Subject: Timber grapple for compact wheel loaders

We build attachments for compact loaders and sell them through dealers to foresters, firewood yards and farms. Dealers keep asking for a hydraulic log grapple with a powered rotator, hung from a jib on the loader's own hitch. We expect to sell 300 a year. It is a mid-priced product: cost matters, but a dealer must be able to grease and repair it with ordinary tools.

It has to carry 1500 kg. The jaws should open to at least 1.3 m, hold a single 100 mm pole, and close fully within 2 seconds. They must keep their grip if a hose bursts. The grapple must turn without end, and take a 4 m log of full weight through a quarter turn in 5 seconds. The load should hang at least 0.7 m ahead of the hitch. It must hang plumb on a 15° side slope, and on level ground with the hitch rolled back 15°. The complete attachment may weigh 260 kg. Uncoupled, it must stand by itself on uneven ground. It lives outdoors, in mud, bark and frost.

The loader's hitch has a 40 mm top bar. Two 40 mm locking pins sit 300 mm below it and 23 mm nearer the loader. The attachment's hitch plates must measure 630 mm over their outer faces. There is one double-acting oil circuit, 200 bar and up to 49 L/min, with half-inch ISO 7241-A couplers, and a switched 12 V three-pin socket to DIN 9680.

We have our own fabrication, machining, painting and assembly shops. Regular suppliers do castings, forgings, heat treatment, gears, plating, plastic and rubber mouldings, springs and hydraulic components.

**Design reasoning**

## What the load does to the hitch

The hanging parts come to an estimated 160 kg, so the jib tip carries (1500 + 160) × 9.81 = 16.3 kN. I place the tip 804 mm ahead of the back plate. With the hitch upright, the moment about the top bar is 16.3 × 0.894 = 14.6 kNm. Over 300 mm of hitch height that is a 49 kN pull on the bar. With the jib tipped level it grows to 16.3 × 0.927 / 0.3 + 16.3 × sin 25° = 57 kN, as the load then also pulls forward on the hitch.

A uniform 4 m log of 1500 kg has an inertia of 1500 × 4² / 12 = 2000 kg m². A quarter turn in 5 s, from rest to rest, takes 0.25 rad/s², or 500 Nm.

## Choosing the layout

| Choice | Taken | Alternative | Why it loses |
|---|---|---|---|
| Hanging | Two crossed pins | Rotator fixed to the jib | A log gripped 0.3 m off centre puts 4.4 kNm on the shaft, and slopes tilt the load |
| Turning | Vane motor driving the shaft directly | 100 cm³ motor with a gear ring | It gives 318 Nm at best, so it needs gearing, plus a separate oil swivel |
| Closing | One cylinder and two guide bars | Two 50 mm cylinders | Same thrust, but two holding valves, and the jaws can close unevenly |

One oil circuit must serve two motions. A 12 V diverter on the jib feeds the jaws at rest and the rotator when switched. It stays above the endless joint, so no cable has to turn.

## Jib and root

The jib is rectangular tube, 80 wide, 70 deep and 10 thick, with a section modulus of about 42 cm³. A stay on top runs to the back plate. At its nose the jib sees 16.3 kN × 0.493 m / 42 cm³ = 190 MPa with the hitch upright, and about 210 MPa when the jib is tipped level. The toe of the weld there is ground smooth before painting, which delays cracks; the fatigue life there and along the root's seams has to be worked out.

The back plate is only 6 mm thick and cannot spread this moment. Five 10 mm sheets box in the jib's root and carry the load out to the two 20 mm hook plates.

The hook throats see 273 MPa with the hitch upright and 273 × 57 / 49 = 318 with the jib tipped level. In S355 yield would be only 1.1 times away, too little for jolts. The hook plates are of S690 steel, which puts it 690 / 318 = 2.2 times away.

## A link that lets the load hang

The upper pin is 35 mm, the lower 25 mm, and they stand 176 mm apart. The lower pin sees about 205 MPa in bending and needs a hard surface in its bushes, so it is heat-treated alloy steel.

Inward, a 45° saddle in the link lies flat under the jib. The jib rises 25° with the hitch upright, which leaves 20° of roll-back. Sideways, flats on the link meet the rotator's head at 45°. These swings need no drive.

## Rotator

The stator has two lobes of 64 mm radius between sealing arcs of 56 mm, and is 54 mm high. Displacement is 2π(64² − 56²) × 54 = 326 cm³ a turn. At 200 bar the ideal torque is 1040 Nm. I count on 840 Nm after losses, against the 500 needed. Flow regulators of 16 L/min set the speed, and cross-port reliefs at 210 bar brake a turning log.

A 60 × 85 × 17 thrust bearing carries the weight. Two bronze bushes take the side force that five vanes leave in a two-lobed ring, an estimated 37 kN at stall. Dowels in both joints keep the stator round under pressure.

Jaw oil passes down through the shaft. The shaft sits 74 mm deep in its flange, which takes the bending; a 25 mm cross pin takes weight and torque.

## Jaws

The cylinder has a 70 mm bore, a 40 mm rod and 208 mm of stroke. It pushes 77 kN. Filling it takes 0.80 L, or 1.0 s at 49 L/min. It turns the outer jaw 121°, and the bars turn the inner jaw 119° the other way. The tips then stand 1540 mm apart. Shut, the inner jaw lies inside the outer with 5 mm of room each side, so the curved jaws can cross round a thin pole.

At the shut end the cylinder's lever is only 49.5 mm. Tip force is 77 × 49.5 / (714 + 0.53 × 667) = 3.6 kN. Holding the rated load on shut jaws needs an estimated 70 kN of thrust, so the margin is thin. That estimate needs a full calculation before release, and the cylinder a larger bore if it comes out higher. Under jolts the trapped oil must hold up to its valve's 350 bar, or 135 kN; cylinder, pins and jaws have to be worked out for that.

If the inner jaw alone meets resistance, each bar pulls 50 kN. Its 42 × 12 mm section then sees 99 MPa in plain tension. If the outer jaw alone takes full thrust, its inner lever ears may reach the yield of S355. They are of S690 too, which nearly doubles it.

## Pieces, at 300 a year

| Pieces | Material | Process and what it asks |
|---|---|---|
| Back, hook, root, tray, link, body and foot plates, ears, bars, guard | S355; S690 for the hook plates and the outer jaw's inner lever ears | Laser, some folded; pin bores finished after welding |
| Jaw side plates and tips | Wear steel 450 HB | Laser or plate cutting; tips welded with preheat |
| Jib, stay, legs, sockets, cross tubes, nipple guards | S355 | Sawn from stock, then coped, scarfed or drilled; the jib's is no standard size, so a supplier must confirm it |
| Bosses, eyes, collar, spacer, rotator flange | S355 | Turned |
| Hose guides | S355 | Bent from round bar |
| Top cover | Ductile iron | Sand cast: lug, port block and drum in one; 1 to 1.5° draft, 2 to 4 mm stock |
| Bottom cover | Ductile iron | Turned from cast bar |
| Stator, rotor shaft, pins | 42CrMo4 | Turned, stator bore and rotor slots milled, induction hardened, ground |
| Vanes | Tool steel O1 | Milled, hardened, ground |
| Rotator's guide bushes | Phosphor bronze | Turned |
| Vane springs, bearing shim | Spring steel | Coiled; laser cut and ground |
| Barrel, base | S355 | Drawn tube, honed; turned |
| Rod, piston, gland | C45 | Turned; rod chromed |
| Pin keepers | S355 | Laser, zinc plated |

Only the top cover justifies a pattern. With its lug, port block and drum, a solid block would mostly become chips.

Valves, seals, thrust bearing, wrapped bushes, dowels, screws, fittings and couplers are bought.

## Hoses

Four DN8 hoses run from the rotator's head to the diverter, in loops that give way to both swings; their length at full swing is to be tested. Two more run from the flange to the cylinder. With the jaws shut they bend to 88 mm and the type allows 85, so the bends must be checked as the cylinder tilts. The one outside the body wears a spiral guard. Two DN10 hoses reach the loader.

The load-holding valve is bolted directly to the cylinder, so no hose lies between it and the trapped oil.

## Assembly and service

Weldments are jigged, bored and painted, then bushed. The rotator is stacked from its bottom cover upward, and each sprung vane drops in at a lobe. The rotator is bolted to the body through holes in the belly plate before the jaws, bars and cylinder go in. The finished grapple is hung from the link. The eye that lifted the bare frame then comes out of the stay and an M12 screw plugs its hole, as the whole unit must be slung round the jib. The hoses are fitted last.

Twelve grease nipples serve the joints. Keeper plates release the jaw pins with one M8 bolt each.

## Check against the brief

| Target | Verdict |
|---|---|
| 1500 kg | To be tested; jib about 210 MPa and hook throats an estimated 318 when tipped level |
| Opening 1.3 m | Met: 1.54 m |
| 100 mm pole | To be tested; estimated grip down to 85 mm |
| Closing in 2 s | To be tested; 1.0 s at full flow |
| Grip after a hose burst | Holding valve fitted; to be tested |
| Endless turning | Met: no stop, and the jaw oil passes through the shaft |
| Quarter turn in 5 s | To be tested; 840 Nm estimated against 500 |
| 0.7 m ahead of the hitch | Met: 0.80 m with the hitch upright. Rolled back 15°, it is 0.61 m from the back plate's lower edge; the buyer must say if 0.7 m applies there |
| Side slope 15°, roll-back 15° | Met: 45° and 20° |
| 260 kg | Estimated 234 kg, to be weighed; my own goal of 204 kg is missed |
| Standing alone | Legs adjust in 50 mm steps, and the shut grapple rests on a 200 mm flat; to be tested |
| Hitch, couplers, socket | Hitch met: 41 mm seats, 42 mm eyes 300 mm below and 23 mm nearer the loader, 630 mm over the plates. Socket met: DIN 9680 plug. Couplers are drawn as female halves; the loader's half must be asked |
| Oil, 200 bar and 49 L/min | Met: opening the jaws at full flow would return 73 L/min through valves rated for 50; a 30 L/min regulator in the opening line holds that to 45 |
| Ordinary tools | Met for greasing and jaw pins; open for the cylinder (pin spanner) and rotator (fitting sleeve) |
| Middle price | Not costed; needs quotes |
| Mud, bark and frost | Paint, zinc, drains and wipers are drawn; steel and seals still have to be matched to the lowest temperature, which isn't given |

Weak spots:

- An uphill slope uses up the roll-back: at 15° only 5° is left. Beyond that the link has to be worked out for a load held off plumb.
- Missed: outward, only the hoses limit the swing. The link needs a stop that acts before they draw tight; its angle, and the blow it must take from a swinging log, have to be worked out.
- Rotator torque falls with hot oil, and must be measured hot against the 500 Nm.
- Jaw oil passes a 4.5 mm cross drilling at full flow, at about 50 m/s when closing and 47 m/s on its return when opening, which wastes pressure while the jaws move. If that slows closing past 2 s, the drilling must grow.
- Taking the rotator off means removing the cylinder and bars first; dealers haven't yet been asked about this.

The model that follows doesn't have the link's outward stop yet, and I won't release it until that is done.

design.py (build123d, millimetres) builds the pieces and their assembly, and ends with product, the parts list, where each made piece names the folder of its shop programs. Its other words: bodies: what moves as one, the first standing still; joins: how the copies of a body hold; joints: a tree, each at 0 in the pose drawn; stops: copies that meet at the end of a range; loops: pins that close a linkage; followers: pushed along until they touch; springs: their two ends; cables: drawn only; order: each copy with the way it comes from, and how far; show: about six seconds of the product at work; stands: false if it is held, hung or bolted down; mounted: what a wall, door or bench holds; bends: pressed aside as the other moves; part_of: the larger machine; carries: the load of its use; yearly: how many are made in a year; spec: the ratings, loads, sizes and flows of such a product; drives: what moves each axis; tools: tool points with their payload; tolerances: datums, sizes and fits that matter, by piece. Part 1 of 3:

FILE: design.py
"""Timber grapple with an endless vane rotator, on a jib for a compact wheel loader."""
import functools
import math

from build123d import *

# ---- Hitch frame. Its own axes: u rearward from the legs' middle, y across, w up along the legs
FOOT_X, LEAN = 982, 11.5                      # parked, the frame leans toward the grapple
LEG, LEG_WALL, LEG_R, LEG_Y, LEG_L = 30, 3, 5, 360, 986
LEG_HOLE, LEG_PIN_W, LEG_PITCH, LEG_HOLES, LEG_STOW_W, LEG_STOP_W = 10.5, 595, 50, 7, 138, 981
FOOT, FOOT_T = 50, 6
SOCKET, SOCKET_WALL, SOCKET_R, SOCKET_W = 40, 4, 6, (525, 672)
BACK_T, BACK_HALF, BACK_W = 6, 370, (495, 930)
BACK_U = SOCKET / 2                           # the back plate's front face
HOOK_T, HOOK_Y = 20, 315
HOOK_SEAT, HOOK_SEAT_D = (110, 862), 41       # for the loader's 40 mm top bar
HOOK_NOSE = (151, 838, 15)                    # leaves the bar a throat of 44
HOOK_EYE, HOOK_EYE_D = (133, 562), 42         # for the loader's 40 mm locking pin
TRAY_HALF, TRAY_DEEP, TRAY_HIGH, TRAY_T, TRAY_R = 235, 38, 45, 5, 10
JIB, JIB_W, JIB_WALL, JIB_R, JIB_RISE, JIB_START = 70, 80, 10, 15, 13.5, 17          # depth and width
TIP_X, TIP_Z, TIP_BOSS_D, TIP_BOSS_L = -13, 960, 70, JIB_W + 14                      # 7 each side for the fillet welds
WEDGE_T = 10                                  # the rated load gives a nominal 190 MPa along the root's seams
WEDGE_HALF, WEDGE_NOSE, WEDGE_TOP, WEDGE_LIFT = 325, 140, 922.2, 16
STAY_W, STAY_T, STAY_NOSE, LIFT_EYE_U = 40, 20, 2, -60                               # an eye lifts the bare frame, then a screw plugs its hole; the whole unit is slung round the jib
GUIDE_D, GUIDE_R, GUIDE_OUT, GUIDE_X = 10, 20, 75, (288, 478)
VALVE_U, VALVE_SIZE, VALVE_SCREW = -160, (56, 120, 54), 20                           # six-port diverter on the stay
VALVE_PORT_Y, VALVE_PORT_W, VALVE_FEED_Y = 42, (14, 40), 26

# ---- Swing link
LINK_DROP, BRIDGE_DROP, BRIDGE_T, BRIDGE_X, BRIDGE_Y = 176, 90, 25, 50, 65
UPPER_T, UPPER_R, UPPER_GAP = 15, 34, (TIP_BOSS_L + 1) / 2
LOWER_T, LOWER_R, LOWER_TOP = 20, 32, 88
SADDLE_W, SADDLE_SLOPE = JIB_W + 4, 45        # the flat in each shoulder that lies on the jib at the end of the inward swing
STOP_LAND, STOP_WAIST = (25, 38), (14, 6)     # the flats that lie on the rotator's head at the end of the side swing, and the hollow that clears its screws
TIP_PIN_D, LUG_PIN_D, PIN_PLAY = 35, 25, 0.08
TIP_HEAD_D, TIP_HEAD_T, TIP_HEAD_FLAT, PIN_STOP = 50, 8, 19, (12, 30)                # a welded block lies along the head's flat
TIP_PIN_OUT, TIP_BOLT_OUT, TIP_BOLT_TURN = 18, 8, 28
COLLAR_D, COLLAR_L, COLLAR_BOLT, CROSS_HOLE = 32, 30, 20, 8.5
SIDE_SWING = 45

# ---- Rotator; heights of the top cover count from its underside
LUG_PIN_Z = TIP_Z - LINK_DROP
DRUM_R, DRUM_H, SHOULDER = 84, 30, (42, 47)
LUG_W, LUG_R, LUG_H, LUG_FOOT = 73, 34, 86, 66
BLOCK_X, BLOCK_HALF, BLOCK_H = -92, 68, 50
PAD_X, PAD_SIZE = 44, (30, 86)                # as high as the port block, for the other cheek's stops
DRAFT, CAST_STOCK = 1.5, 3
COVER_Z = LUG_PIN_Z - LUG_H
STATOR_H, LOBE_R, SEAL_ARC_R, LOBE_AT, LOBE_HALF, RAMP = 54, 64, 56, 23, 40, 33
STATOR_Z = COVER_Z - STATOR_H
CASE_SCREW_R, CASE_SCREWS, CASE_HOLE, CASE_CBORE = 74.5, 8, 10.5, 18
CASE_DOWEL_AT = (0, 130, 180, 310)                                                   # hardened dowels in each joint hold the stator round under pressure; it fits one way up
CASE_DOWEL_D, CASE_DOWEL_L, CASE_DOWEL_IN = 8, 35, 9                                 # the two in one hole of the stator shut each other in
CASE_DOWEL_SLIP, CASE_DOWEL_ZONE = 8.03, 0.025                                       # the stator's holes slide onto them; the zone of position of all their holes
FACE_GROOVE_R, FACE_GROOVE_W, FACE_GROOVE_DEEP = 66.9, 2.7, 1.5                      # for O-ring 132 x 2
KIDNEY_R, KIDNEY_W, KIDNEY_DEEP, KIDNEY_SPAN = 59, 8, 4, (38, 70)
PORTS = {"left": (44, 13), "right": (-44, 20), "open": (14, 36), "close": (-14, 24)}  # y and height of the G 3/8 ports
DEEP_PORT = 48                                # "right" runs on to a flat floor, on which the drill for its long oil way starts square
PLUG_X, PLUG_H, PLUG_SEAT = (-50, 0), 12, (-61, -80)
GUARD_T, GUARD_R, GUARD_X, GUARD_END, GUARD_Z = 6, 70, -90, -62, (-8, 40)
TAB_T, TAB_X, TAB_IN, TAB_SCREW, TAB_HOLE = 6, (-91, -71), 47, (-81, 58), 11
PLAY_UNDER, PLAY_OVER, ROTOR_PLAY = 0.08, 0.03, 0.07                                 # the rotor's gaps unloaded; the thrust bearing gives 0.05 at most
RUN_PLAY, BUSH_GRIP, BUSH_CLOSES = 0.05, 0.05, 0.04                                  # on the diameter; a bush's bore closes as it is pressed in
JOURNAL_D, JOURNAL_BUSH, JOURNAL_WAY = 50, (56, 22), (4, 42)                         # width and root of the motor's oil groove
SWIVEL_D, SWIVEL_H, SWIVEL_BORE, SWIVEL_LEAD = 40, 46, (40.2, 52), (1, 3)            # the journal's end, which takes in the jaws' oil
SWIVEL_SEALS, SWIVEL_WAY, WAY_EDGE = (26, 40), (5, 33), 0.6
SEAL_GROOVE_W, SEAL_GROOVE_D, GLIDE_T = 3.2, 47.5, 1.6                               # for rotary glide seals 40 x 47.5 x 3.2
SHAFT_D, OIL_Y, OIL_D, OIL_STEP, CROSS_WAY_D, SLANT_WAY_D = 60, 8, 7, (9, 100), 6.5, 6
VANES, SLOT_W, SLOT_R, SLOT_CORNER, SLOT_LEAD = 5, 10, 30.5, 0.5, (33, 4.5)          # place and radius of the cone that leads the springs in
VANE_T, VANE_L, VANE_POCKET, VANE_POCKET_D, SPRING_PITCH = 9.9, 25, 17, 6.5, 18      # two thirds of a working vane stay in its slot
VANE_LIP_R, VANE_GROOVE, VANE_VENT = 0.8, (5, 2.5), 2.5
SPRING_D, SPRING_WIRE, SPRING_COILS, SPRING_FREE = 6, 0.8, 16, 27.5
THRUST_OD, THRUST_H, SHIM_T = 85, 17, 1.2                                            # bearing 51112
BASE_T, BASE_CONE, HUB_R, HUB_H = 8, 32, 50, 48
SHAFT_BUSH, SHAFT_SEAL_AT, SHAFT_SEAL = (66, 18), 45, (68, 7)
FLANGE_D, FLANGE_T, FLANGE_BOLT_R, NUT_SEAT = 175, 26, 75, (18.4, 4)                 # bolt circle and the nuts' seats
FLANGE_HUB, FLANGE_PIN_D, FLANGE_PIN_L, FLANGE_PIN_DROP = (90, 48), 25, 87, 15       # the hub reaches down through the top plate, which shuts its pin in

# ---- Grapple; places are (y, z) with the jaws shut
TOP_Z, PLATE_T, EAR_T = 566, 10, 12
TOP_HALF, APRON_BEND, APRON_R, APRON_L = 96, 55, 20, 75
APRON_STEPS = ((84, 22), (108, 46))                                                  # half width and depth of the arch's steps
CHEEK_X, CHEEK_T, CHEEK_KNEE, CHEEK_BEND, CHEEK_R, CHEEK_EAR = 149, 8, 440, 20, 20, 42
WINDOW = (130, 44, 56)                                                               # length, height, and distance from the knee
LOW_WINDOW = (380, 110, 322)                                                         # length, height and z of the service window
BELLY_Z, BELLY_T, BELLY_HALF, BELLY_HOLE, BELLY_SLOT = 215, 5, 160, 36, (120, 30)    # holes for a socket, place and width of the drains
NEAR, FAR = (-320, 350), (300, 318)                                                  # the jaws' pivots
LEVER, FAR_LEVER_AT, NEAR_LEVER_AT = 120, 26, -30
TUBE_D, TUBE_OFF, CUT_PLAY = 60, (32, -92), 0.4
OUTER_TUBE_WALL, INNER_TUBE_WALL = 8, 12.5    # the inner jaw's tube also carries the cylinder's thrust out to the pivots
HEAD_R, EAR_R, EAR_TUBE_R = 75, 33, 44
OUTER_X, INNER_X, PIVOT_EAR_X, LEVER_EAR_X = 190, 175, 111, 48                       # inner faces of the plates
OUTER_TIP, OUTER_HEEL = (-408, 226), (-215, 195, 150)
INNER_TIP, INNER_HEEL = (322, 168), (90, 250, 228)
SOLE_HALF, SOLE_R = 100, 150                  # the flat that the shut grapple is parked on
TIP_L, TIP_OVER, TIP_CORNER, TIP_BEVEL, TIP_ARCH = 128, 10, (36, 26), (10, 5), (160, 20)
STRAP_T, STRAP_L, STRAP_START = 6, 70, 27
BAR_T, BAR_W, BAR_EYE_R, BAR_X = 12, 42, 37, 74
PIN_D, PIN_HEAD, PIN_END = 30, 11, 7
KEEPER_T, KEEPER_FLAT, KEEPER_SCREW = 6, 10, 32
BOSS_D, BOSS_L, BOSS_GAP, NIPPLE_AT = 54, 50, 1, 10
BUSH_OD, BUSH_L, EYE_BUSH_L = 34, 20, 40
EYE_L, EYE_FLAT, RING_D, RING_WALL, RING_H, RING_SEAT = 94, 24, 28, 3, 16, 23

# ---- Cylinder 70/40; s runs from the base eye toward the rod
BORE, BARREL_D, ROD_D, STROKE = 70, 85, 40, 208
BARREL_S, BASE_FACE, GLAND_FLANGE, GLAND_L, GLAND_THREAD = (56, 430), 70, 12, 83, (76, 2, 30)
GLAND_RELIEF = 5
PISTON_L, PISTON_NOSE, BASE_POCKET = 58, (58, 12), (46, 33)                          # the piston's nut stands free, and runs into the base's pocket
SPIGOT_D, SPIGOT_THREAD, SPIGOT_OUT = 25, (24, 2), 31
PORT_S, PORT_BOSS_D, PORT_BOSS_H, PORT_SPIGOT = (76, 341), 26, 20, 12
CHECK_SIZE = (64, 44, 40)                                                            # the load-holding valve

# ---- Plates and tubes
EDGE_BREAK, CORNER_BREAK = 0.3, 0.2           # cut edges are broken so far, less where two sheets meet corner to corner; they are drawn square

# ---- Threads and hose fittings
G38, G14, G_PITCH = 16.66, 13.16, 1.337
HOSE_D, FEED_D, FERRULE_D = 16, 18, 21
ADAPTOR_BORE, ORIFICE, TURN_FLOW = 9, 3.5, 16 # a flow regulator in each of the motor's lines meters so many L/min in, whatever the load
OPEN_ORIFICE, OPEN_FLOW = 5, 30               # one in the jaws' opening line keeps the cylinder's return, half as much again, within the valves' 50 L/min
BANJO_W, BANJO_L, ADAPTOR_HEX, HOSE_END_L = 24, 62, 10, 56
LONG_ADAPTOR_L, LONG_ADAPTOR_IN, LONG_ADAPTOR_HOLE = 70, 11, 18                      # it passes through the flange into the shaft
ELBOW_R, ELBOW_H, ELBOW_L, ELBOW_TURN = 24, 52, 61, 22                               # the far jaw hose's end
HOSE_BEND = 88                                # the work hoses are EN 857 2SC DN8, which bends to 85
LOOP_RISE = 10                                # the near jaw hose leaves its banjo so far upward, clear of the open jaw's strap
WRAP_T, WRAP_PITCH, WRAP_TURN, WRAP_GRIP = 1.6, 11, 135, 16
MIN = (Align.CENTER, Align.CENTER, Align.MIN)
MAX = (Align.CENTER, Align.CENTER, Align.MAX)


def sin(angle):
    return math.sin(math.radians(angle))


def cos(angle):
    return math.cos(math.radians(angle))


def tan(angle):
    return math.tan(math.radians(angle))


def polar(r, angle, about=(0, 0)):
    return (about[0] + r * cos(angle), about[1] + r * sin(angle))


def heading(a, b):
    return math.degrees(math.atan2(b[1] - a[1], b[0] - a[0]))


def normal(a, b):
    """The angle of the outward normal of the straight that runs from circle a to circle b."""
    return heading(a, b) - math.degrees(math.acos(max(-1, min(1, (a[2] - b[2]) / math.dist(a[:2], b[:2])))))


def belt(*circles):
    """The face inside a line drawn anticlockwise round circles (x, y, r); r = 0 is a corner, r < 0 a hollow."""
    edges, count = [], len(circles)
    angles = [normal(c, circles[(k + 1) % count]) for k, c in enumerate(circles)]
    for k, c in enumerate(circles):
        come, go, after = angles[k - 1], angles[k], circles[(k + 1) % count]
        if c[2]:
            turn = (go - come) % 360 if c[2] > 0 else -((come - go) % 360)
            edges.append(Edge.make_three_point_arc(*(polar(c[2], come + turn * f, c) for f in (0, 0.5, 1))))
        start, end = polar(c[2], go, c), polar(after[2], go, after)
        if math.dist(start, end) > 1e-4:
            edges.append(Edge.make_line(start, end))
    return Face(Wire(edges))


def section(*points):
    """Half of a turned piece's section, from points (r, z)."""
    return Face(Wire.make_polygon([(r, 0, z) for r, z in points]))


def hole(at, along, d, depth, **more):
    """A drilled hole; more may give tap, tap_depth, pitch, ream, and flat for a floor without a point."""
    return dict(at=list(at), along=list(along), d=d, depth=depth, **more)


def drilled(holes):
    """What these holes take away, with the drills' points."""
    cuts = []
    for h in holes:
        r, wide, deep = h["d"] / 2, h.get("tap", h.get("ream", h["d"])) / 2, h.get("tap_depth", h["depth"])
        steps = [(wide, deep)] + [(r, deep)] * (wide > r) + [(r, h["depth"])] * (h["depth"] > deep)
        point = 0 if h.get("flat") else r / tan(59)
        cuts.append(Plane(origin=h["at"], z_dir=h["along"]) * Solid.revolve(section((0, 0), (wide, 0), *steps, (0, h["depth"] + point)), 360, Axis.Z))
    return cuts


def tube_section(size, wall, r, wide=None):
    with BuildSketch() as ring:
        RectangleRounded(wide or size, size, r)
        RectangleRounded((wide or size) - 2 * wall, size - 2 * wall, r - wall, mode=Mode.SUBTRACT)
    return ring.sketch


def sleeve(inside, outside, length, edge=0.0):
    with BuildPart() as ring:
        Cylinder(outside / 2, length, align=MIN)
        Cylinder(inside / 2, length, align=MIN, mode=Mode.SUBTRACT)
        if edge:
            chamfer(ring.edges().filter_by(GeomType.CIRCLE), edge)
    return ring.part


# ================================================================ hitch frame and jib
JIB_ANGLE, FOOT_W = JIB_RISE + LEAN, FOOT / 2 * tan(LEAN)
TIP_U, TIP_W = (TIP_X - FOOT_X) * cos(LEAN) + TIP_Z * sin(LEAN), (FOOT_X - TIP_X) * sin(LEAN) + TIP_Z * cos(LEAN)
JIB_L = (BACK_U - TIP_U) / cos(JIB_ANGLE)
STAY_U = TIP_U + (TIP_W + JIB / 2 / cos(JIB_ANGLE) - BACK_W[1]) / tan(JIB_ANGLE)      # where its underside meets the jib


def jib_w(u, above):
    """The height in the frame of a line so far above the jib's axis."""
    return TIP_W - (u - TIP_U) * tan(JIB_ANGLE) + above / cos(JIB_ANGLE)


def make_back_plate():
    with BuildPart() as plate:
        with BuildSketch():
            RectangleRounded(2 * BACK_HALF, BACK_W[1] - BACK_W[0], 6)
        extrude(amount=BACK_T)
    return plate.part


def make_hook_plate():
    u = BACK_U + BACK_T
    with BuildPart() as plate:
        extrude(belt((u, 499, 0), (*HOOK_EYE, 50), (128, 629, -16), (*HOOK_SEAT, -HOOK_SEAT_D / 2), HOOK_NOSE, (101, 868, 59), (u, 925, 0)), HOOK_T, dir=(0, 0, 1))
        with Locations(HOOK_EYE):
            Hole(HOOK_EYE_D / 2)
    return plate.part


def make_jib():
    with BuildPart() as jib:
        extrude(Plane.YZ.offset(JIB_START) * tube_section(JIB, JIB_WALL, JIB_R, JIB_W), JIB_L + JIB)
        split(bisect_by=Plane(origin=(JIB_L, 0, 0), z_dir=(cos(JIB_ANGLE), 0, sin(JIB_ANGLE))), keep=Keep.BOTTOM)
        Cylinder(TIP_BOSS_D / 2, 2 * JIB_W, rotation=(90, 0, 0), mode=Mode.SUBTRACT)     # coped for the tip boss
    return jib.part


def boss(d, bore, length, nipple_at):
    """A bush housing with a spot face and a tapped hole for its grease nipple, toward +x."""
    with BuildPart() as part:
        add(sleeve(bore, d, length, 0.5))
        with Locations(Plane.YZ.offset(d / 2 - 1)), Locations((0, nipple_at)):
            Cylinder(5, 2, align=MIN, mode=Mode.SUBTRACT)
            Cylinder(3, d / 2 - 1, align=MAX, mode=Mode.SUBTRACT)
    return part.part


def make_tip_boss():
    return boss(TIP_BOSS_D, TIP_PIN_D + 4, TIP_BOSS_L, TIP_BOSS_L / 2)


# The root of the jib is boxed in by five sheets that meet at these inner corners (u, y, w)
WEDGE_APEX = Vector(BACK_U - WEDGE_NOSE, JIB_W / 2, jib_w(BACK_U - WEDGE_NOSE, WEDGE_LIFT - JIB / 2))
WEDGE_HIGH = Vector(BACK_U, WEDGE_HALF, WEDGE_TOP)
WEDGE_LOW = Vector(BACK_U, WEDGE_HALF, jib_w(BACK_U, WEDGE_LIFT - JIB / 2))
WEDGE_SLOPE = heading((WEDGE_APEX.X, WEDGE_APEX.Z), (WEDGE_HIGH.X, WEDGE_HIGH.Z))
WEDGE_BLUNT = 0.04                            # share of each sheet's point that is cut off


def flat_triangle(a, b, c):
    """The triangle laid flat, with a at the origin, b on +x, and its point at a cut off."""
    x = (c - a).dot((b - a).normalized())
    far, high = ((b - a).length, 0), (x, math.sqrt((c - a).length ** 2 - x * x))
    return [(far[0] * WEDGE_BLUNT, 0), far, high, (high[0] * WEDGE_BLUNT, high[1] * WEDGE_BLUNT)]


def make_root_top():
    length, edge = WEDGE_NOSE / cos(WEDGE_SLOPE), JIB_W / 2 + CUT_PLAY / 2
    notch = (JIB - WEDGE_LIFT) / sin(WEDGE_SLOPE + JIB_ANGLE)
    half = [(length * WEDGE_BLUNT, JIB_W / 2 + (WEDGE_HALF - JIB_W / 2) * WEDGE_BLUNT), (length * WEDGE_BLUNT, edge), (notch, edge)]
    with BuildPart() as plate:
        with BuildSketch():
            Polygon((length, WEDGE_HALF), *half, *[(x, -y) for x, y in half[::-1]], (length, -WEDGE_HALF), align=None)
            fillet(vertices().filter_by(lambda v: abs(v.X - notch) < 0.01), JIB_R)          # the notch follows the jib's corners
        extrude(amount=WEDGE_T)
    return plate.part


def make_root_side():
    with BuildPart() as plate:
        with BuildSketch():
            Polygon(*flat_triangle(WEDGE_APEX, WEDGE_LOW, WEDGE_HIGH), align=None)
        extrude(amount=WEDGE_T)
    return plate.part


def make_root_floor():
    with BuildPart() as plate:
        with BuildSketch():
            Polygon(*flat_triangle(WEDGE_APEX, Vector(WEDGE_LOW.X, JIB_W / 2, WEDGE_LOW.Z), WEDGE_LOW), align=None)
        extrude(amount=WEDGE_T)
    return plate.part


STAY_START = STAY_U - (STAY_T - STAY_NOSE) / tan(JIB_ANGLE)
STAY_HOLES = [hole((LIFT_EYE_U, 0, STAY_T), (0, 0, -1), 10.2, STAY_T + 6, tap=12, tap_depth=STAY_T + 4),
              *[hole((VALVE_U + s * VALVE_SCREW, 0, STAY_T), (0, 0, -1), 6.8, STAY_T + 5, tap=8, tap_depth=STAY_T + 3) for s in (-1, 1)]]


def make_stay():
    with BuildPart() as stay:
        with BuildSketch(Plane.XZ):           # scarfed to lie on the jib
            Polygon((STAY_U, 0), (BACK_U + BACK_T, 0), (BACK_U + BACK_T, STAY_T), (STAY_START, STAY_T), (STAY_START, STAY_T - STAY_NOSE), align=None)
        extrude(amount=STAY_W / 2, both=True)
        add(drilled(STAY_HOLES), mode=Mode.SUBTRACT)
    return stay.part


def make_tray_wall():
    with BuildPart() as wall:
        with BuildSketch():
            RectangleRounded(2 * TRAY_HALF, 2 * TRAY_DEEP, TRAY_R + TRAY_T)
            RectangleRounded(2 * (TRAY_HALF - TRAY_T), 2 * (TRAY_DEEP - TRAY_T), TRAY_R, mode=Mode.SUBTRACT)
            split(bisect_by=Plane.XZ, keep=Keep.TOP)
        extrude(amount=TRAY_HIGH)
    return wall.part


def make_tray_floor():
    x, y, r = TRAY_HALF - TRAY_T - CUT_PLAY / 2, TRAY_DEEP - TRAY_T - CUT_PLAY / 2, TRAY_R + 2
    with BuildPart() as floor:
        extrude(belt((x, 0, 0), (-x, 0, 0), (r - x, r - y, r), (x - r, r - y, r)), TRAY_T, dir=(0, 0, 1))
        with Locations((-x / 2, -y / 2), (x / 2, -y / 2)):
            Hole(5)                           # drains
    return floor.part


def make_hose_guide():
    length = GUIDE_X[1] - GUIDE_X[0]
    with BuildPart() as guide:
        with BuildLine():
            FilletPolyline((0, 0), (0, GUIDE_OUT), (length, GUIDE_OUT), (length, 0), radius=GUIDE_R)
        with BuildSketch(Plane.XZ):
            Circle(GUIDE_D / 2)
        sweep()
    return guide.part


SOCKET_HOLES = [hole((0, -SOCKET / 2, LEG_PIN_W), (0, 1, 0), LEG_HOLE, SOCKET + 1)]
LEG_DRILLS = [*[hole((0, -LEG / 2, w), (0, 1, 0), LEG_HOLE, LEG + 1) for w in (LEG_STOW_W, *(LEG_PIN_W + k * LEG_PITCH for k in range(LEG_HOLES)))],
              hole((0, -LEG / 2, LEG_STOP_W), (0, 1, 0), CROSS_HOLE, LEG + 1)]


def make_leg_socket():
    with BuildPart() as socket:
        extrude(Pos(0, 0, SOCKET_W[0]) * tube_section(SOCKET, SOCKET_WALL, SOCKET_R), SOCKET_W[1] - SOCKET_W[0])
        add(drilled(SOCKET_HOLES), mode=Mode.SUBTRACT)
    return socket.part


def make_leg():
    with BuildPart() as leg:
        extrude(Pos(0, 0, FOOT_W + FOOT_T) * tube_section(LEG, LEG_WALL, LEG_R), LEG_L)
        add(drilled(LEG_DRILLS), mode=Mode.SUBTRACT)
    return leg.part


def make_foot():
    with BuildPart() as foot:
        with BuildSketch():
            RectangleRounded(FOOT, FOOT, 6)
        extrude(amount=FOOT_T)
        Hole(4)                               # drains the leg
    return foot.part


# ================================================================ swing link
UPPER_Y, LOWER_X = UPPER_GAP + UPPER_T, BRIDGE_X + LOWER_T
TIP_PIN_L, LUG_PIN_L = 2 * UPPER_Y + TIP_PIN_OUT, 2 * LOWER_X + COLLAR_L + 8


def saddle(pin, out, up):
    """The jib's underside as it lies on the link's shoulder; pin is the middle of the tip pin."""
    away = Vector(out) * sin(SADDLE_SLOPE) + Vector(up) * cos(SADDLE_SLOPE)
    return Plane(origin=Vector(pin) - away * JIB / 2, x_dir=Vector(out).cross(Vector(up)), z_dir=away)


BRIDGE_SADDLES = [saddle((0, 0, BRIDGE_DROP + BRIDGE_T), (s, 0, 0), (0, 0, 1)) for s in (-1, 1)]
CHEEK_SADDLE = saddle((0, LINK_DROP, -BRIDGE_X), (0, 0, 1), (0, 1, 0))


def make_link_bridge():
    with BuildPart() as bridge:
        Box(2 * BRIDGE_X, 2 * BRIDGE_Y, BRIDGE_T, align=MIN)
        with Locations(*BRIDGE_SADDLES):
            Box(SADDLE_W, 2 * LINK_DROP, JIB, align=MIN, mode=Mode.SUBTRACT)
    return bridge.part


def make_upper_cheek():
    with BuildPart() as cheek:
        extrude(belt((0, 0, UPPER_R), (-UPPER_R, -BRIDGE_DROP, 0), (UPPER_R, -BRIDGE_DROP, 0)), UPPER_T, dir=(0, 0, 1))
        Hole(TIP_PIN_D / 2)
    return cheek.part


def lower_cheek_outline():
    def swung(out, down):                     # a place on the cheek, from where it lies at the end of the side swing
        return polar(down, SIDE_SWING - 90, polar(out, SIDE_SWING))
    half = [*[(*swung(out, LUG_H - BLOCK_H), 0) for out in STOP_LAND], (*swung(STOP_LAND[1] + STOP_WAIST[1], STOP_WAIST[0]), -STOP_WAIST[1]), (BRIDGE_Y, LOWER_TOP - 30, 0), (BRIDGE_Y, LOWER_TOP, 0)]
    with BuildSketch() as face:
        add(belt((0, 0, LOWER_R), *half, *[(-x, y, r) for x, y, r in half[::-1]]))
        Circle(LUG_PIN_D / 2, mode=Mode.SUBTRACT)
    return face.sketch


def make_lower_cheek():
    with BuildPart() as cheek:
        extrude(lower_cheek_outline(), LOWER_T, dir=(0, 0, 1))
        with Locations(CHEEK_SADDLE):
            Box(SADDLE_W, 2 * LINK_DROP, JIB, align=MIN, mode=Mode.SUBTRACT)
    return cheek.part


def cross_hole(d, z):
    return [hole((d / 2, 0, z), (-1, 0, 0), CROSS_HOLE, d + 1)]


TIP_PIN_HOLES, LUG_PIN_HOLES = cross_hole(TIP_PIN_D, 2 * UPPER_Y + TIP_BOLT_OUT), cross_hole(LUG_PIN_D, 2 * LOWER_X + COLLAR_BOLT)
COLLAR_HOLES = cross_hole(COLLAR_D, COLLAR_BOLT)


def make_tip_pin():
    r, head = (TIP_PIN_D - PIN_PLAY) / 2, TIP_HEAD_D / 2
    with BuildPart() as pin:
        revolve(section((0, -TIP_HEAD_T), (head - 1, -TIP_HEAD_T), (head, 1 - TIP_HEAD_T), (head, 0), (r, 0), (r, TIP_PIN_L - 1.5), (r - 1.5, TIP_PIN_L), (0, TIP_PIN_L)), Axis.Z)
        split(bisect_by=Plane.YZ.offset(-TIP_HEAD_FLAT))
        add(drilled(TIP_PIN_HOLES), mode=Mode.SUBTRACT)
    return pin.part


def make_pin_stop():
    with BuildPart() as stop:
        with BuildSketch():
            RectangleRounded(*PIN_STOP, 2)
        extrude(amount=TIP_HEAD_T)
    return stop.part


def make_lug_pin():
    with BuildPart() as pin:
        Cylinder((LUG_PIN_D - PIN_PLAY) / 2, LUG_PIN_L, align=MIN)
        chamfer(pin.edges().filter_by(GeomType.CIRCLE), 1.5)
        add(drilled(LUG_PIN_HOLES), mode=Mode.SUBTRACT)
    return pin.part


def make_pin_collar():
    with BuildPart() as collar:
        add(sleeve(LUG_PIN_D + 0.5, COLLAR_D, COLLAR_L, 0.5))
        add(drilled(COLLAR_HOLES), mode=Mode.SUBTRACT)
    return collar.part


SPACER_L = 2 * BRIDGE_X - LUG_W - 1


def make_lug_spacer():
    return sleeve(LUG_PIN_D + 0.5, COLLAR_D, SPACER_L, 0.5)


# ================================================================ rotator
CASE_SCREW_AT = [polar(CASE_SCREW_R, (k + 0.5) * 360 / CASE_SCREWS) for k in range(CASE_SCREWS)]
CASE_DOWELS = [polar(CASE_SCREW_R, a) for a in CASE_DOWEL_AT]
KIDNEYS = [sorted(LOBE_AT + half + way * a for a in KIDNEY_SPAN) for half in (0, 180) for way in (1, -1)]
ROTOR_R, ROTOR_H = SEAL_ARC_R - ROTOR_PLAY, STATOR_H - PLAY_UNDER - PLAY_OVER
ROTOR_Z = STATOR_Z + PLAY_UNDER
RAMP_R = LOBE_R - (LOBE_R - SEAL_ARC_R) / (1 - cos(RAMP))
LUG_BORE, LUG_NIPPLE = LUG_PIN_D + 3, (0, -35, LUG_H)
UP, DOWN, REAR, ACROSS = (0, 0, 1), (0, 0, -1), (1, 0, 0), (0, 1, 0)


def port(at, along, depth=17, **more):
    """A G 3/8 port to ISO 1179."""
    return hole(at, along, 15.25, depth, tap=G38, pitch=G_PITCH, tap_depth=14, **more)


def reamed(at, along, d, depth):
    return hole(at, along, d - 0.1, depth, ream=d)


def cover_pin_seats(along):
    """A cover's blind holes for the dowels."""
    return [reamed((*at, 0), along, CASE_DOWEL_D, CASE_DOWEL_IN + 0.5) for at in CASE_DOWELS]


def slanted(start, end, d):
    return hole(start, [round(v, 5) for v in (Vector(end) - Vector(start)).normalized()], d, round(math.dist(start, end), 1))


# Oil ways of the top cover. "left" feeds two opposite ramps round the journal's groove,
# "right" the other two; "close" meets the groove between the swivel's seals, "open" the room over its end.
CLOSE_H, FEED_SPOTS = sum(SWIVEL_SEALS) / 2, ((0, KIDNEY_R), (0, -KIDNEY_R), (PLUG_X[0], 31), (43, -41))
COVER_PORTS = [port((BLOCK_X, *at), REAR, DEEP_PORT, flat=True) if name == "right" else port((BLOCK_X, *at), REAR) for name, at in PORTS.items()]
COVER_PLUGS = [hole((x, y, PLUG_H), ACROSS, 11.8, 17, tap=G14, pitch=G_PITCH, tap_depth=14.5) for x, y in zip(PLUG_X, PLUG_SEAT)]
COVER_SPOTS = [*[(h["at"], 20) for h in COVER_PLUGS], (LUG_NIPPLE, 20)]
COVER_WAYS = [hole((BLOCK_X, *PORTS["left"]), REAR, OIL_D, -BLOCK_X), hole((0, PLUG_SEAT[1], PLUG_H), ACROSS, 8, -26 - PLUG_SEAT[1]), hole((0, -26, PLUG_H), ACROSS, CROSS_WAY_D, KIDNEY_R + 27),
              hole((BLOCK_X + DEEP_PORT, FEED_SPOTS[3][1], 22.5), REAR, OIL_D, FEED_SPOTS[3][0] + 1 - BLOCK_X - DEEP_PORT), hole((PLUG_X[0], PLUG_SEAT[0], PLUG_H), ACROSS, OIL_D, FEED_SPOTS[2][1] + 1 - PLUG_SEAT[0]),
              slanted((BLOCK_X, PORTS["close"][0], 22), (-12, -8, CLOSE_H + 1), SLANT_WAY_D), slanted((BLOCK_X, PORTS["open"][0], 32.5), (-12, 8, SWIVEL_BORE[1] - 3.5), SLANT_WAY_D),
              *[hole((*at, 0), UP, 6, deep) for at, deep in zip(FEED_SPOTS, (13, 13, 13, 23))]]
COVER_TAPS = [*[hole((*at, 0), UP, 8.5, 24, tap=10, tap_depth=21) for at in CASE_SCREW_AT],
              *[hole((TAB_SCREW[0], s * TAB_SCREW[1], BLOCK_H), DOWN, 8.5, 17.5, tap=10, tap_depth=14.5) for s in (-1, 1)],
              hole(LUG_NIPPLE, ACROSS, 5, 24, tap=6, tap_depth=8),
              *cover_pin_seats(UP)]


@functools.cache
def cover_casting():
    """The top cover as cast, with draft from its underside and stock on the faces that are machined."""
    low, top = -CAST_STOCK, LUG_H + LUG_R
    with BuildPart() as drum:
        revolve(section((0, low), (DRUM_R - low * tan(DRAFT), low), (DRUM_R - DRUM_H * tan(DRAFT), DRUM_H), SHOULDER, (0, SHOULDER[1])), Axis.Z)
        fillet(drum.edges().filter_by(GeomType.CIRCLE).sort_by(Axis.Z)[1], 5)
    with BuildPart() as lug:
        extrude(Plane.YZ * belt((0, LUG_H, LUG_R), (-LUG_FOOT, DRUM_H - 4, 0), (LUG_FOOT, DRUM_H - 4, 0)), LUG_W, both=True)
        with BuildSketch(Plane.XZ):
            side = LUG_W / 2 + 2
            Polygon((-side - top * tan(1), 0), (side + top * tan(1), 0), (side, top + 1), (-side, top + 1), align=None)
        extrude(amount=DRUM_R, both=True, mode=Mode.INTERSECT)
        fillet(lug.edges().filter_by(lambda e: abs(e.center().X) > LUG_W / 2 and e.center().Z > DRUM_H), 2)
    with BuildPart() as block:
        with BuildSketch(Plane.XY.offset(low)):
            with Locations((BLOCK_X - CAST_STOCK - 1, 0)):
                RectangleRounded(60, 2 * BLOCK_HALF + 2, 8, align=(Align.MIN, Align.CENTER))
        extrude(amount=BLOCK_H + 2 * CAST_STOCK, taper=DRAFT)
    with BuildPart() as pad:
        with BuildSketch(Plane.XY.offset(DRUM_H - 4)):
            with Locations((PAD_X, 0)):
                RectangleRounded(*PAD_SIZE, 5)
        extrude(amount=BLOCK_H + CAST_STOCK - DRUM_H + 4, taper=DRAFT)
    with BuildPart() as padded:
        add([drum.part, pad.part])
        fillet(new_edges(drum.part, pad.part, combined=padded.part), 2)
    with BuildPart() as casting:
        add([drum.part, lug.part])
        fillet(new_edges(drum.part, lug.part, combined=casting.part), 2)
        add([block.part, padded.part])
    return casting.part


def make_top_cover():
    with BuildPart() as cover:
        add(cover_casting())
        split(bisect_by=Plane.XY)
        split(bisect_by=Plane.YZ.offset(BLOCK_X))
        with Locations((-LUG_W / 2 - 50, 0, BLOCK_H), (LUG_W / 2 + 50, 0, BLOCK_H)):     # the lug's sides, and the tops of block and pad
            Box(100, 200, 100, align=MIN, mode=Mode.SUBTRACT)
        with Locations((0, 0, LUG_H)):
            Cylinder(LUG_BORE / 2, 2 * LUG_W, rotation=(0, 90, 0), mode=Mode.SUBTRACT)
        for d, deep in (SWIVEL_BORE, JOURNAL_BUSH):
            Cylinder(d / 2, deep, align=MIN, mode=Mode.SUBTRACT)
        with Locations(*[(0, 0, h) for h in SWIVEL_SEALS]):
            Cylinder(SEAL_GROOVE_D / 2, SEAL_GROOVE_W, mode=Mode.SUBTRACT)
        Cone(JOURNAL_BUSH[0] / 2 + 0.5, JOURNAL_BUSH[0] / 2, 0.5, align=MIN, mode=Mode.SUBTRACT)
        with BuildSketch():                   # kidney ports over the stator's four ramps
            for start, end in KIDNEYS:
                SlotArc(Edge.make_circle(KIDNEY_R, start_angle=start, end_angle=end), KIDNEY_W)
        extrude(amount=KIDNEY_DEEP, mode=Mode.SUBTRACT)
        for at, d in COVER_SPOTS:
            with Locations(Plane(origin=at, z_dir=(0, -1, 0))):
                Cylinder(d / 2, 25, align=MIN, mode=Mode.SUBTRACT)
        for cut in drilled(COVER_PORTS + COVER_PLUGS + COVER_WAYS + COVER_TAPS):
            add(cut, mode=Mode.SUBTRACT)
    return cover.part


def stator_bore(stock=0):
    """Two lobes, joined by straight ramps to the short arcs that seal against the rotor."""
    circles = []
    for lobe in (LOBE_AT, LOBE_AT + 180):
        circles += [(*polar(LOBE_R - RAMP_R, lobe - LOBE_HALF), RAMP_R), (0, 0, LOBE_R), (*polar(LOBE_R - RAMP_R, lobe + LOBE_HALF), RAMP_R), (0, 0, SEAL_ARC_R - stock)]
    return belt(*circles)


STATOR_HOLES = [*[hole((*at, STATOR_H), DOWN, CASE_HOLE, STATOR_H + 1) for at in CASE_SCREW_AT],
                *[hole((*at, STATOR_H), DOWN, CASE_DOWEL_D - 0.1, STATOR_H + 2, ream=CASE_DOWEL_SLIP) for at in CASE_DOWELS]]


def make_stator():
    with BuildPart() as stator:
        Cylinder(DRUM_R, STATOR_H, align=MIN)
        chamfer(stator.edges().filter_by(GeomType.CIRCLE), 1)
        extrude(stator_bore(), STATOR_H, dir=UP, mode=Mode.SUBTRACT)
        with BuildSketch(Plane.XY, Plane.XY.offset(STATOR_H - FACE_GROOVE_DEEP)):
            Circle(FACE_GROOVE_R + FACE_GROOVE_W / 2)
            Circle(FACE_GROOVE_R - FACE_GROOVE_W / 2, mode=Mode.SUBTRACT)
        extrude(amount=FACE_GROOVE_DEEP, mode=Mode.SUBTRACT)
        add(drilled(STATOR_HOLES), mode=Mode.SUBTRACT)
    return stator.part


THRUST_DEEP = THRUST_H + SHIM_T - PLAY_UNDER  # the shim is ground to suit each bearing and pocket, to give this play
BUSH_DEEP = THRUST_DEEP + SHAFT_BUSH[1] + 0.5
BASE_HOLES = [*[hole((*at, 0), DOWN, CASE_HOLE, BASE_CONE) for at in CASE_SCREW_AT], *cover_pin_seats(DOWN)]


def make_bottom_cover():
    """A cone, scalloped for the screws' heads."""
    pocket, bush, land, seal = THRUST_OD / 2 + 0.15, SHAFT_BUSH[0] / 2, SHAFT_D / 2 + 0.2, SHAFT_SEAL[0] / 2
    with BuildPart() as cover:
        revolve(section((pocket + 0.3, 0), (DRUM_R - 1, 0), (DRUM_R, -1), (DRUM_R, -BASE_T), (HUB_R, -BASE_CONE), (HUB_R, 2 - HUB_H), (HUB_R - 2, -HUB_H),
                        (land + 0.5, -HUB_H), (land, 0.5 - HUB_H), (land, -SHAFT_SEAL_AT), (seal, -SHAFT_SEAL_AT), (seal, SHAFT_SEAL[1] - SHAFT_SEAL_AT), (land, SHAFT_SEAL[1] - SHAFT_SEAL_AT),
                        (land, -BUSH_DEEP), (bush, -BUSH_DEEP), (bush, -THRUST_DEEP - 0.5), (bush + 0.5, -THRUST_DEEP), (pocket, -THRUST_DEEP), (pocket, -0.3)), Axis.Z)
        with Locations(*[(*at, -BASE_T) for at in CASE_SCREW_AT]):
            Cylinder(CASE_CBORE / 2, BASE_CONE, align=MAX, mode=Mode.SUBTRACT)
        add(drilled(BASE_HOLES), mode=Mode.SUBTRACT)
    return cover.part


# The rotor shaft's heights count from the rotor's underside
COVER_UP, FLANGE_DOWN = COVER_Z - ROTOR_Z, TOP_Z - ROTOR_Z
SHAFT_END, SHAFT_STEP, SHAFT_TOP = FLANGE_DOWN - FLANGE_HUB[1], COVER_UP + JOURNAL_BUSH[1] - 0.5, COVER_UP + SWIVEL_H
SHAFT_PORT_Z, SHAFT_PIN_Z = FLANGE_DOWN + FLANGE_T / 2, FLANGE_DOWN - FLANGE_PIN_DROP
VANE_AT = [LOBE_AT + k * 360 / VANES for k in range(VANES)]
SHAFT_GROOVES = [(COVER_UP + PLUG_H, *JOURNAL_WAY), (COVER_UP + CLOSE_H, *SWIVEL_WAY)]
SHAFT_R, JOURNAL_R, SWIVEL_R = SHAFT_D / 2 - 0.01, (JOURNAL_D - RUN_PLAY) / 2, SWIVEL_D / 2 - 0.01


def pin_hole(d, z):
    return hole((d / 2, 0, z), (-1, 0, 0), FLANGE_PIN_D - 0.3, d + 1, ream=FLANGE_PIN_D)


# Two stepped oil ways run down to G 3/8 ports; the one for "close" is plugged at the top, and fed from the groove between the seals
SHAFT_HOLES = [hole((0, OIL_Y, SHAFT_TOP), DOWN, *OIL_STEP), hole((0, -OIL_Y, SHAFT_TOP), DOWN, *OIL_STEP, tap=10, pitch=1, tap_depth=10),
               *[hole((0, y, SHAFT_TOP - OIL_STEP[1]), DOWN, OIL_D, round(SHAFT_TOP - OIL_STEP[1] - SHAFT_PORT_Z + 3)) for y in (-OIL_Y, OIL_Y)],
               hole((0, -SWIVEL_WAY[1] / 2, COVER_UP + CLOSE_H), ACROSS, SWIVEL_WAY[0] - 0.5, SWIVEL_WAY[1] / 2 - OIL_Y),
               *[port((0, s * SHAFT_D / 2, SHAFT_PORT_Z), (0, -s, 0), 18) for s in (-1, 1)], pin_hole(SHAFT_D, SHAFT_PIN_Z)]


def make_rotor_shaft():
    (ring_z, ring_w, ring_d), (way_z, way_w, way_d), (lead_r, lead_l) = *SHAFT_GROOVES, SWIVEL_LEAD
    with BuildPart() as shaft:
        revolve(section((0, SHAFT_END), (SHAFT_R - 1.5, SHAFT_END), (SHAFT_R, SHAFT_END + 4), (SHAFT_R, 0), (ROTOR_R, 0), (ROTOR_R, ROTOR_H), (JOURNAL_R, ROTOR_H),
                        (JOURNAL_R, SHAFT_STEP - 0.5), (JOURNAL_R - 0.5, SHAFT_STEP), (SWIVEL_R, SHAFT_STEP), (SWIVEL_R, SHAFT_TOP - lead_l), (SWIVEL_R - lead_r, SHAFT_TOP), (0, SHAFT_TOP)), Axis.Z)
        with Locations((0, 0, ring_z - ring_w / 2)):
            add(sleeve(ring_d, JOURNAL_D + 2, ring_w), mode=Mode.SUBTRACT)
        flank = [(way_d / 2, way_w / 2), (SWIVEL_R - WAY_EDGE, way_w / 2), (SWIVEL_R + 1, way_w / 2 + WAY_EDGE + 1)]      # its edges are broken, to pass the lower seal
        revolve(section(*[(r, way_z + z) for r, z in flank], *[(r, way_z - z) for r, z in flank[::-1]]), Axis.Z, mode=Mode.SUBTRACT)
        with BuildSketch():
            with PolarLocations(SLOT_R, VANES, start_angle=VANE_AT[0]):
                RectangleRounded(ROTOR_R, SLOT_W, SLOT_CORNER, align=(Align.MIN, Align.CENTER))
        extrude(amount=ROTOR_H, mode=Mode.SUBTRACT)
        with Locations((0, 0, ROTOR_H)), PolarLocations(SLOT_LEAD[0], VANES, start_angle=VANE_AT[0]):
            Cone(0, SLOT_LEAD[1], SLOT_LEAD[1] / tan(30), align=MAX, mode=Mode.SUBTRACT)
        for cut in drilled(SHAFT_HOLES):
            add(cut, mode=Mode.SUBTRACT)
    return shaft.part


SPRING_Z = [ROTOR_H / 2 + k * SPRING_PITCH for k in (-1, 0, 1)]


def make_vane():
    """The groove between its two lips is vented to its back, so that oil pressure cannot push it in, whichever way the motor turns."""
    wide, deep = VANE_GROOVE
    with BuildPart() as vane:
        with BuildSketch():
            Rectangle(VANE_L, VANE_T, align=(Align.MIN, Align.CENTER))
            fillet(vertices(), VANE_LIP_R)
            with Locations((VANE_L, 0)):
                Rectangle(2 * deep, wide, mode=Mode.SUBTRACT)
        extrude(amount=ROTOR_H)
        with Locations(Plane.YZ), Locations(*[(0, z) for z in SPRING_Z]):
            Cylinder(VANE_POCKET_D / 2, VANE_POCKET, align=MIN, mode=Mode.SUBTRACT)
            Cylinder(VANE_VENT / 2, VANE_L, align=MIN, mode=Mode.SUBTRACT)
    return vane.part


# The radius of a vane's back. Vanes 1, 3 and 4 stand in the lobes, 2 and 5 low on a ramp
LIP_Y, LIP_X, RAMP_LEFT = VANE_T / 2 - VANE_LIP_R, VANE_L - VANE_LIP_R + 0.01, LOBE_HALF + RAMP - 360 / VANES
VANE_OUT, VANE_LOWEST = (math.sqrt((r - VANE_LIP_R) ** 2 - LIP_Y ** 2) - LIP_X for r in (LOBE_R, SEAL_ARC_R))
VANE_IN = (SEAL_ARC_R - VANE_LIP_R - LIP_Y * sin(RAMP_LEFT)) / cos(RAMP_LEFT) - LIP_X
VANE_BACK = [VANE_OUT, VANE_IN, VANE_OUT, VANE_OUT, VANE_IN]
SPRING_LONG, SPRING_SHORT = (back + VANE_POCKET - SLOT_R for back in (VANE_OUT, VANE_IN))


def make_vane_spring():                       # one coil spring at its two fitted lengths, drawn as its envelope
    return sleeve(SPRING_D - 2 * SPRING_WIRE, SPRING_D, SPRING_LONG)


def make_vane_spring_pressed():
    return sleeve(SPRING_D - 2 * SPRING_WIRE, SPRING_D, SPRING_SHORT)


def make_bearing_shim():                      # it also shuts the bearing's pocket off from the slots
    return sleeve(SHAFT_D + 0.5, THRUST_OD, SHIM_T)


def make_shaft_bush():
    return sleeve(2 * SHAFT_R + RUN_PLAY + BUSH_CLOSES, SHAFT_BUSH[0] + BUSH_GRIP, SHAFT_BUSH[1], 0.5)


JOURNAL_BUSH_HOLES = [hole((0, -JOURNAL_BUSH[0] / 2 - 1, PLUG_H), ACROSS, CROSS_WAY_D, JOURNAL_BUSH[0] + 2)]


def make_journal_bush():
    with BuildPart() as part:
        add(sleeve(2 * JOURNAL_R + RUN_PLAY + BUSH_CLOSES, JOURNAL_BUSH[0] + BUSH_GRIP, JOURNAL_BUSH[1], 0.5))
        add(drilled(JOURNAL_BUSH_HOLES), mode=Mode.SUBTRACT)
    return part.part


FLANGE_BOLT_AT, FLANGE_HOLE = range(0, 360, 60), 13.5
FLANGE_BOLTS = [polar(FLANGE_BOLT_R, a) for a in FLANGE_BOLT_AT]
FLANGE_HOLES = [*[hole((*at, FLANGE_T), DOWN, FLANGE_HOLE, FLANGE_T + 1) for at in FLANGE_BOLTS], pin_hole(FLANGE_HUB[0], -FLANGE_PIN_DROP),
                *[hole((0, s * FLANGE_D / 2, FLANGE_T / 2), (0, -s, 0), LONG_ADAPTOR_HOLE, (FLANGE_D - SHAFT_D) / 2 + 3) for s in (-1, 1)]]
NUT_SEAT_R = FLANGE_BOLT_R - 6                # the centre of a seat's round end


def make_rotator_flange():
    """The shaft lies in its whole length, which takes the bending; the cross pin takes weight and torque."""
    r, hub, low, bore = FLANGE_D / 2, FLANGE_HUB[0] / 2, -FLANGE_HUB[1], SHAFT_D / 2 + 0.01
    with BuildPart() as flange:
        revolve(section((bore + 0.5, low), (hub - 1, low), (hub, low + 1), (hub, 0), (r - 1, 0), (r, 1), (r, FLANGE_T - 1), (r - 1, FLANGE_T),
                        (bore + 0.5, FLANGE_T), (bore, FLANGE_T - 0.5), (bore, low + 0.5)), Axis.Z)
        with BuildSketch(Plane.XY.offset(FLANGE_T)):                                         # seats that keep the nuts from turning
            with PolarLocations(NUT_SEAT_R + 15, len(FLANGE_BOLTS)):
                SlotCenterToCenter(30, NUT_SEAT[0])
        extrude(amount=-NUT_SEAT[1], mode=Mode.SUBTRACT)
        for cut in drilled(FLANGE_HOLES):
            add(cut, mode=Mode.SUBTRACT)
    return flange.part


def make_flange_pin():
    with BuildPart() as pin:
        Cylinder((FLANGE_PIN_D - PIN_PLAY) / 2, FLANGE_PIN_L, align=MIN)
        chamfer(pin.edges().filter_by(GeomType.CIRCLE), 1)
    return pin.part


GUARD_LEG = [(0, GUARD_Z[0]), (GUARD_END - GUARD_X, GUARD_Z[0]), (GUARD_END - GUARD_X, GUARD_Z[1]), (GUARD_END - GUARD_X - 10, BLOCK_H), (0, BLOCK_H)]


def make_guard_hoop():
    """About the middle of its bow; the two straight ends rise to carry the tabs."""
    r = GUARD_R
    with BuildPart() as hoop:
        with BuildSketch(Plane.XY.offset(GUARD_Z[0])):
            Circle(r + GUARD_T)
            Circle(r, mode=Mode.SUBTRACT)
            split(bisect_by=Plane.YZ, keep=Keep.BOTTOM)
        extrude(amount=GUARD_Z[1] - GUARD_Z[0])
        with BuildSketch(Plane.XZ.offset(r), Plane.XZ.offset(-r - GUARD_T)):
            Polygon(*GUARD_LEG, align=None)
        extrude(amount=GUARD_T)
    return hoop.part


def make_guard_tab():
    with BuildPart() as tab:
        with BuildSketch():
            with Locations((sum(TAB_X) / 2, (TAB_IN + GUARD_R + GUARD_T) / 2)):
                RectangleRounded(TAB_X[1] - TAB_X[0], GUARD_R + GUARD_T - TAB_IN, 3)
        extrude(amount=TAB_T)
        with Locations(TAB_SCREW):
            Hole(TAB_HOLE / 2)
    return tab.part


# ================================================================ grapple body
CHEEK_MID = CHEEK_R + CHEEK_T / 2
KNEE_TOP = (CHEEK_X + CHEEK_T - (CHEEK_R + CHEEK_T) * (1 - cos(CHEEK_BEND)), CHEEK_KNEE + (CHEEK_R + CHEEK_T) * sin(CHEEK_BEND))   # (x, z) on the outer face
CHEEK_UPPER = (TOP_Z - PLATE_T - KNEE_TOP[1]) / cos(CHEEK_BEND)
TOP_W = round(KNEE_TOP[0] - CHEEK_UPPER * sin(CHEEK_BEND))
APRON_ROOT = (TOP_HALF + APRON_R * sin(APRON_BEND), TOP_Z - PLATE_T - APRON_R * (1 - cos(APRON_BEND)))                           # (y, z) on the underside


def under_apron(z):
    return APRON_ROOT[0] + (APRON_ROOT[1] - z) / tan(APRON_BEND)


CHEEK_WAIST = (under_apron(CHEEK_KNEE), under_apron(KNEE_TOP[1]))


def cheek_lower():
    """The upright part, in (y, z)."""
    waist = CHEEK_WAIST[0]
    with BuildSketch() as face:
        add(belt((*NEAR, CHEEK_EAR), (-BELLY_HALF, BELLY_Z + 34, 40), (BELLY_HALF, BELLY_Z + 34, 40), (*FAR, CHEEK_EAR), (waist, CHEEK_KNEE, 0), (-waist, CHEEK_KNEE, 0)))
        with Locations(NEAR, FAR):
            Circle((BOSS_D + CUT_PLAY) / 2, mode=Mode.SUBTRACT)
        with Locations((0, LOW_WINDOW[2])):
            SlotOverall(*LOW_WINDOW[:2], mode=Mode.SUBTRACT)
    return face.sketch

def cheek_upper():
    """The part that leans in, in (y, distance from the knee)."""
    half = [(CHEEK_WAIST[1], 0), (APRON_ROOT[0], (APRON_ROOT[1] - KNEE_TOP[1]) / cos(CHEEK_BEND)), (TOP_HALF, CHEEK_UPPER)]
    with BuildSketch() as face:
        Polygon(*half, *[(-y, s) for y, s in half[::-1]], align=None)
        with Locations((0, WINDOW[2])):
            SlotOverall(*WINDOW[:2], mode=Mode.SUBTRACT)
    return face.sketch


@functools.cache
def make_right_cheek():
    centre = Vector(CHEEK_X - CHEEK_R, 0, CHEEK_KNEE)
    with BuildPart() as cheek:
        extrude(Plane.YZ.offset(CHEEK_X) * cheek_lower(), CHEEK_T, dir=REAR)
        knee = []
        for f in (0, 0.25, 0.5, 0.75, 1):
            out, half = Vector(cos(f * CHEEK_BEND), 0, sin(f * CHEEK_BEND)), CHEEK_WAIST[0] + f * (CHEEK_WAIST[1] - CHEEK_WAIST[0])
            knee.append(Plane(origin=centre + out * CHEEK_MID, x_dir=out, z_dir=out.cross(Vector(ACROSS))) * Face.make_rect(CHEEK_T, 2 * half))
        loft(knee)
        extrude(Plane(origin=centre + out * CHEEK_R, x_dir=ACROSS, z_dir=out) * cheek_upper(), CHEEK_T, dir=out)
    return cheek.part


def make_left_cheek():
    return mirror(make_right_cheek(), Plane.YZ)


def apron():
    """In (x, distance from the bend): it widens with the cheeks, and has a stepped arch."""
    wide = TOP_W + APRON_L * sin(APRON_BEND) * tan(CHEEK_BEND) + 2
    (x1, s1), (x2, s2) = APRON_STEPS
    half = [(TOP_W, 0), (wide, APRON_L), (wide - 14, APRON_L), (x2 + 4, s2 + 14), (x2, s2), (x1 + 4, s2 - 8), (x1, s1)]
    return Face(Wire.make_polygon([*half, *[(-x, s) for x, s in half[::-1]]]))


def top_flat():
    with BuildSketch() as face:
        Rectangle(2 * TOP_W, 2 * TOP_HALF)
        Circle((FLANGE_HUB[0] + CUT_PLAY) / 2, mode=Mode.SUBTRACT)
        with Locations(*FLANGE_BOLTS):
            Circle(FLANGE_HOLE / 2, mode=Mode.SUBTRACT)
    return face.sketch


def make_top_plate():
    out = Vector(0, sin(APRON_BEND), cos(APRON_BEND))
    with BuildPart() as side:
        revolve(Plane.XZ.offset(-TOP_HALF) * Pos(0, PLATE_T / 2) * Face.make_rect(2 * TOP_W, PLATE_T), Axis((0, TOP_HALF, -APRON_R), (-1, 0, 0)), APRON_BEND)
        extrude(Plane(origin=Vector(0, TOP_HALF, -APRON_R) + out * APRON_R, x_dir=REAR, z_dir=out) * apron(), PLATE_T, dir=out)
    with BuildPart() as plate:
        extrude(top_flat(), PLATE_T)
        add([side.part, mirror(side.part, Plane.XZ, mode=Mode.PRIVATE)])
    return plate.part


def make_belly_plate():
    with BuildPart() as plate:
        with BuildSketch():
            Rectangle(2 * CHEEK_X, 2 * BELLY_HALF)
            with GridLocations(2 * BELLY_SLOT[0], 0, 2, 1):   # slots that let bark and water out
                SlotOverall(1.4 * BELLY_HALF, BELLY_SLOT[1], rotation=90, mode=Mode.SUBTRACT)
            with Locations(*FLANGE_BOLTS):                    # a socket reaches each flange bolt
                Circle(BELLY_HOLE / 2, mode=Mode.SUBTRACT)
        extrude(amount=BELLY_T)
    return plate.part


BOSS_X = PIVOT_EAR_X + EAR_T + BOSS_GAP
LONG_BOSS_L = OUTER_X - BOSS_GAP - BOSS_X


def make_boss():
    return boss(BOSS_D, BUSH_OD, BOSS_L, NIPPLE_AT)


def make_long_boss():
    return boss(BOSS_D, BUSH_OD, LONG_BOSS_L, NIPPLE_AT)


# ================================================================ jaws and linkage, drawn in (y, z)
FAR_PIN, NEAR_PIN = polar(LEVER, FAR_LEVER_AT, FAR), polar(LEVER, NEAR_LEVER_AT, NEAR)
FAR_TUBE, NEAR_TUBE = (FAR[0] + TUBE_OFF[0], FAR[1] + TUBE_OFF[1]), (NEAR[0] - TUBE_OFF[0], NEAR[1] + TUBE_OFF[1])
BAR_L, SHUT_L = math.dist(FAR_PIN, NEAR_PIN), math.dist(FAR_PIN, NEAR)


def keeper_screw(pin, tube):
    return polar(KEEPER_SCREW, heading(pin, tube), pin)


def jaw_plate(outline, thickness, tube, pins, keepers):
    """A plate that is threaded on its jaw's cross tube, with pin bores and M8 holes for keepers."""
    with BuildPart() as plate:
        extrude(outline, thickness, dir=UP)
        with Locations(tube):
            Hole((TUBE_D + CUT_PLAY) / 2)
        with Locations(*pins):
            Hole(PIN_D / 2)
        for pin in keepers:
            with Locations(keeper_screw(pin, tube)):
                Hole(4)
    return plate.part


JAW_PLATES = {   # thickness, tube, pin bores, keepers
    "outer jaw plate": (PLATE_T, FAR_TUBE, [FAR], [FAR]), "inner jaw plate": (PLATE_T, NEAR_TUBE, [NEAR], [NEAR]),
    "outer pivot ear": (EAR_T, FAR_TUBE, [FAR, FAR_PIN], [FAR_PIN]), "outer lever ear": (EAR_T, FAR_TUBE, [FAR_PIN], []),
    "inner pivot ear": (EAR_T, NEAR_TUBE, [NEAR, NEAR_PIN], [NEAR_PIN]), "inner lever ear": (EAR_T, NEAR_TUBE, [NEAR, NEAR_PIN], [NEAR])}


def make_outer_jaw_plate():
    outline = belt((*OUTER_TIP, 0), OUTER_HEEL, *[(s * SOLE_HALF, SOLE_R, SOLE_R) for s in (-1, 1)], (*FAR_TUBE, 48), (*FAR, HEAD_R), (125, 290, -100), (-105, 425, -325), (-195, 265, -175), (OUTER_TIP[0] + 12, OUTER_TIP[1] + 5, 0))
    return jaw_plate(outline, *JAW_PLATES["outer jaw plate"])


def make_inner_jaw_plate():                   # the guide bar's pin goes in past the hollow under its head
    outline = belt((*NEAR, HEAD_R), (*NEAR_TUBE, 46), (-25, 385, 375), INNER_HEEL, (*INNER_TIP, 0), (INNER_TIP[0] - 9, INNER_TIP[1] + 9, 0), (115, 365, -240), (50, 412, -290), (-140, 310, -100))
    return jaw_plate(outline, *JAW_PLATES["inner jaw plate"])


def make_outer_pivot_ear():
    return jaw_plate(belt((*FAR, EAR_R), (*FAR_TUBE, EAR_TUBE_R), (*FAR_PIN, EAR_R)), *JAW_PLATES["outer pivot ear"])


def make_outer_lever_ear():
    return jaw_plate(belt((*FAR_TUBE, EAR_TUBE_R), (*FAR_PIN, EAR_R)), *JAW_PLATES["outer lever ear"])


def inner_ear():
    return belt((*NEAR, EAR_R), (*NEAR_TUBE, EAR_TUBE_R), (*NEAR_PIN, EAR_R))


def make_inner_pivot_ear():
    return jaw_plate(inner_ear(), *JAW_PLATES["inner pivot ear"])


def make_inner_lever_ear():
    return jaw_plate(inner_ear(), *JAW_PLATES["inner lever ear"])


def make_outer_cross_tube():
    return sleeve(TUBE_D - 2 * OUTER_TUBE_WALL, TUBE_D, 2 * (OUTER_X + PLATE_T))


def make_inner_cross_tube():
    return sleeve(TUBE_D - 2 * INNER_TUBE_WALL, TUBE_D, 2 * (INNER_X + PLATE_T))
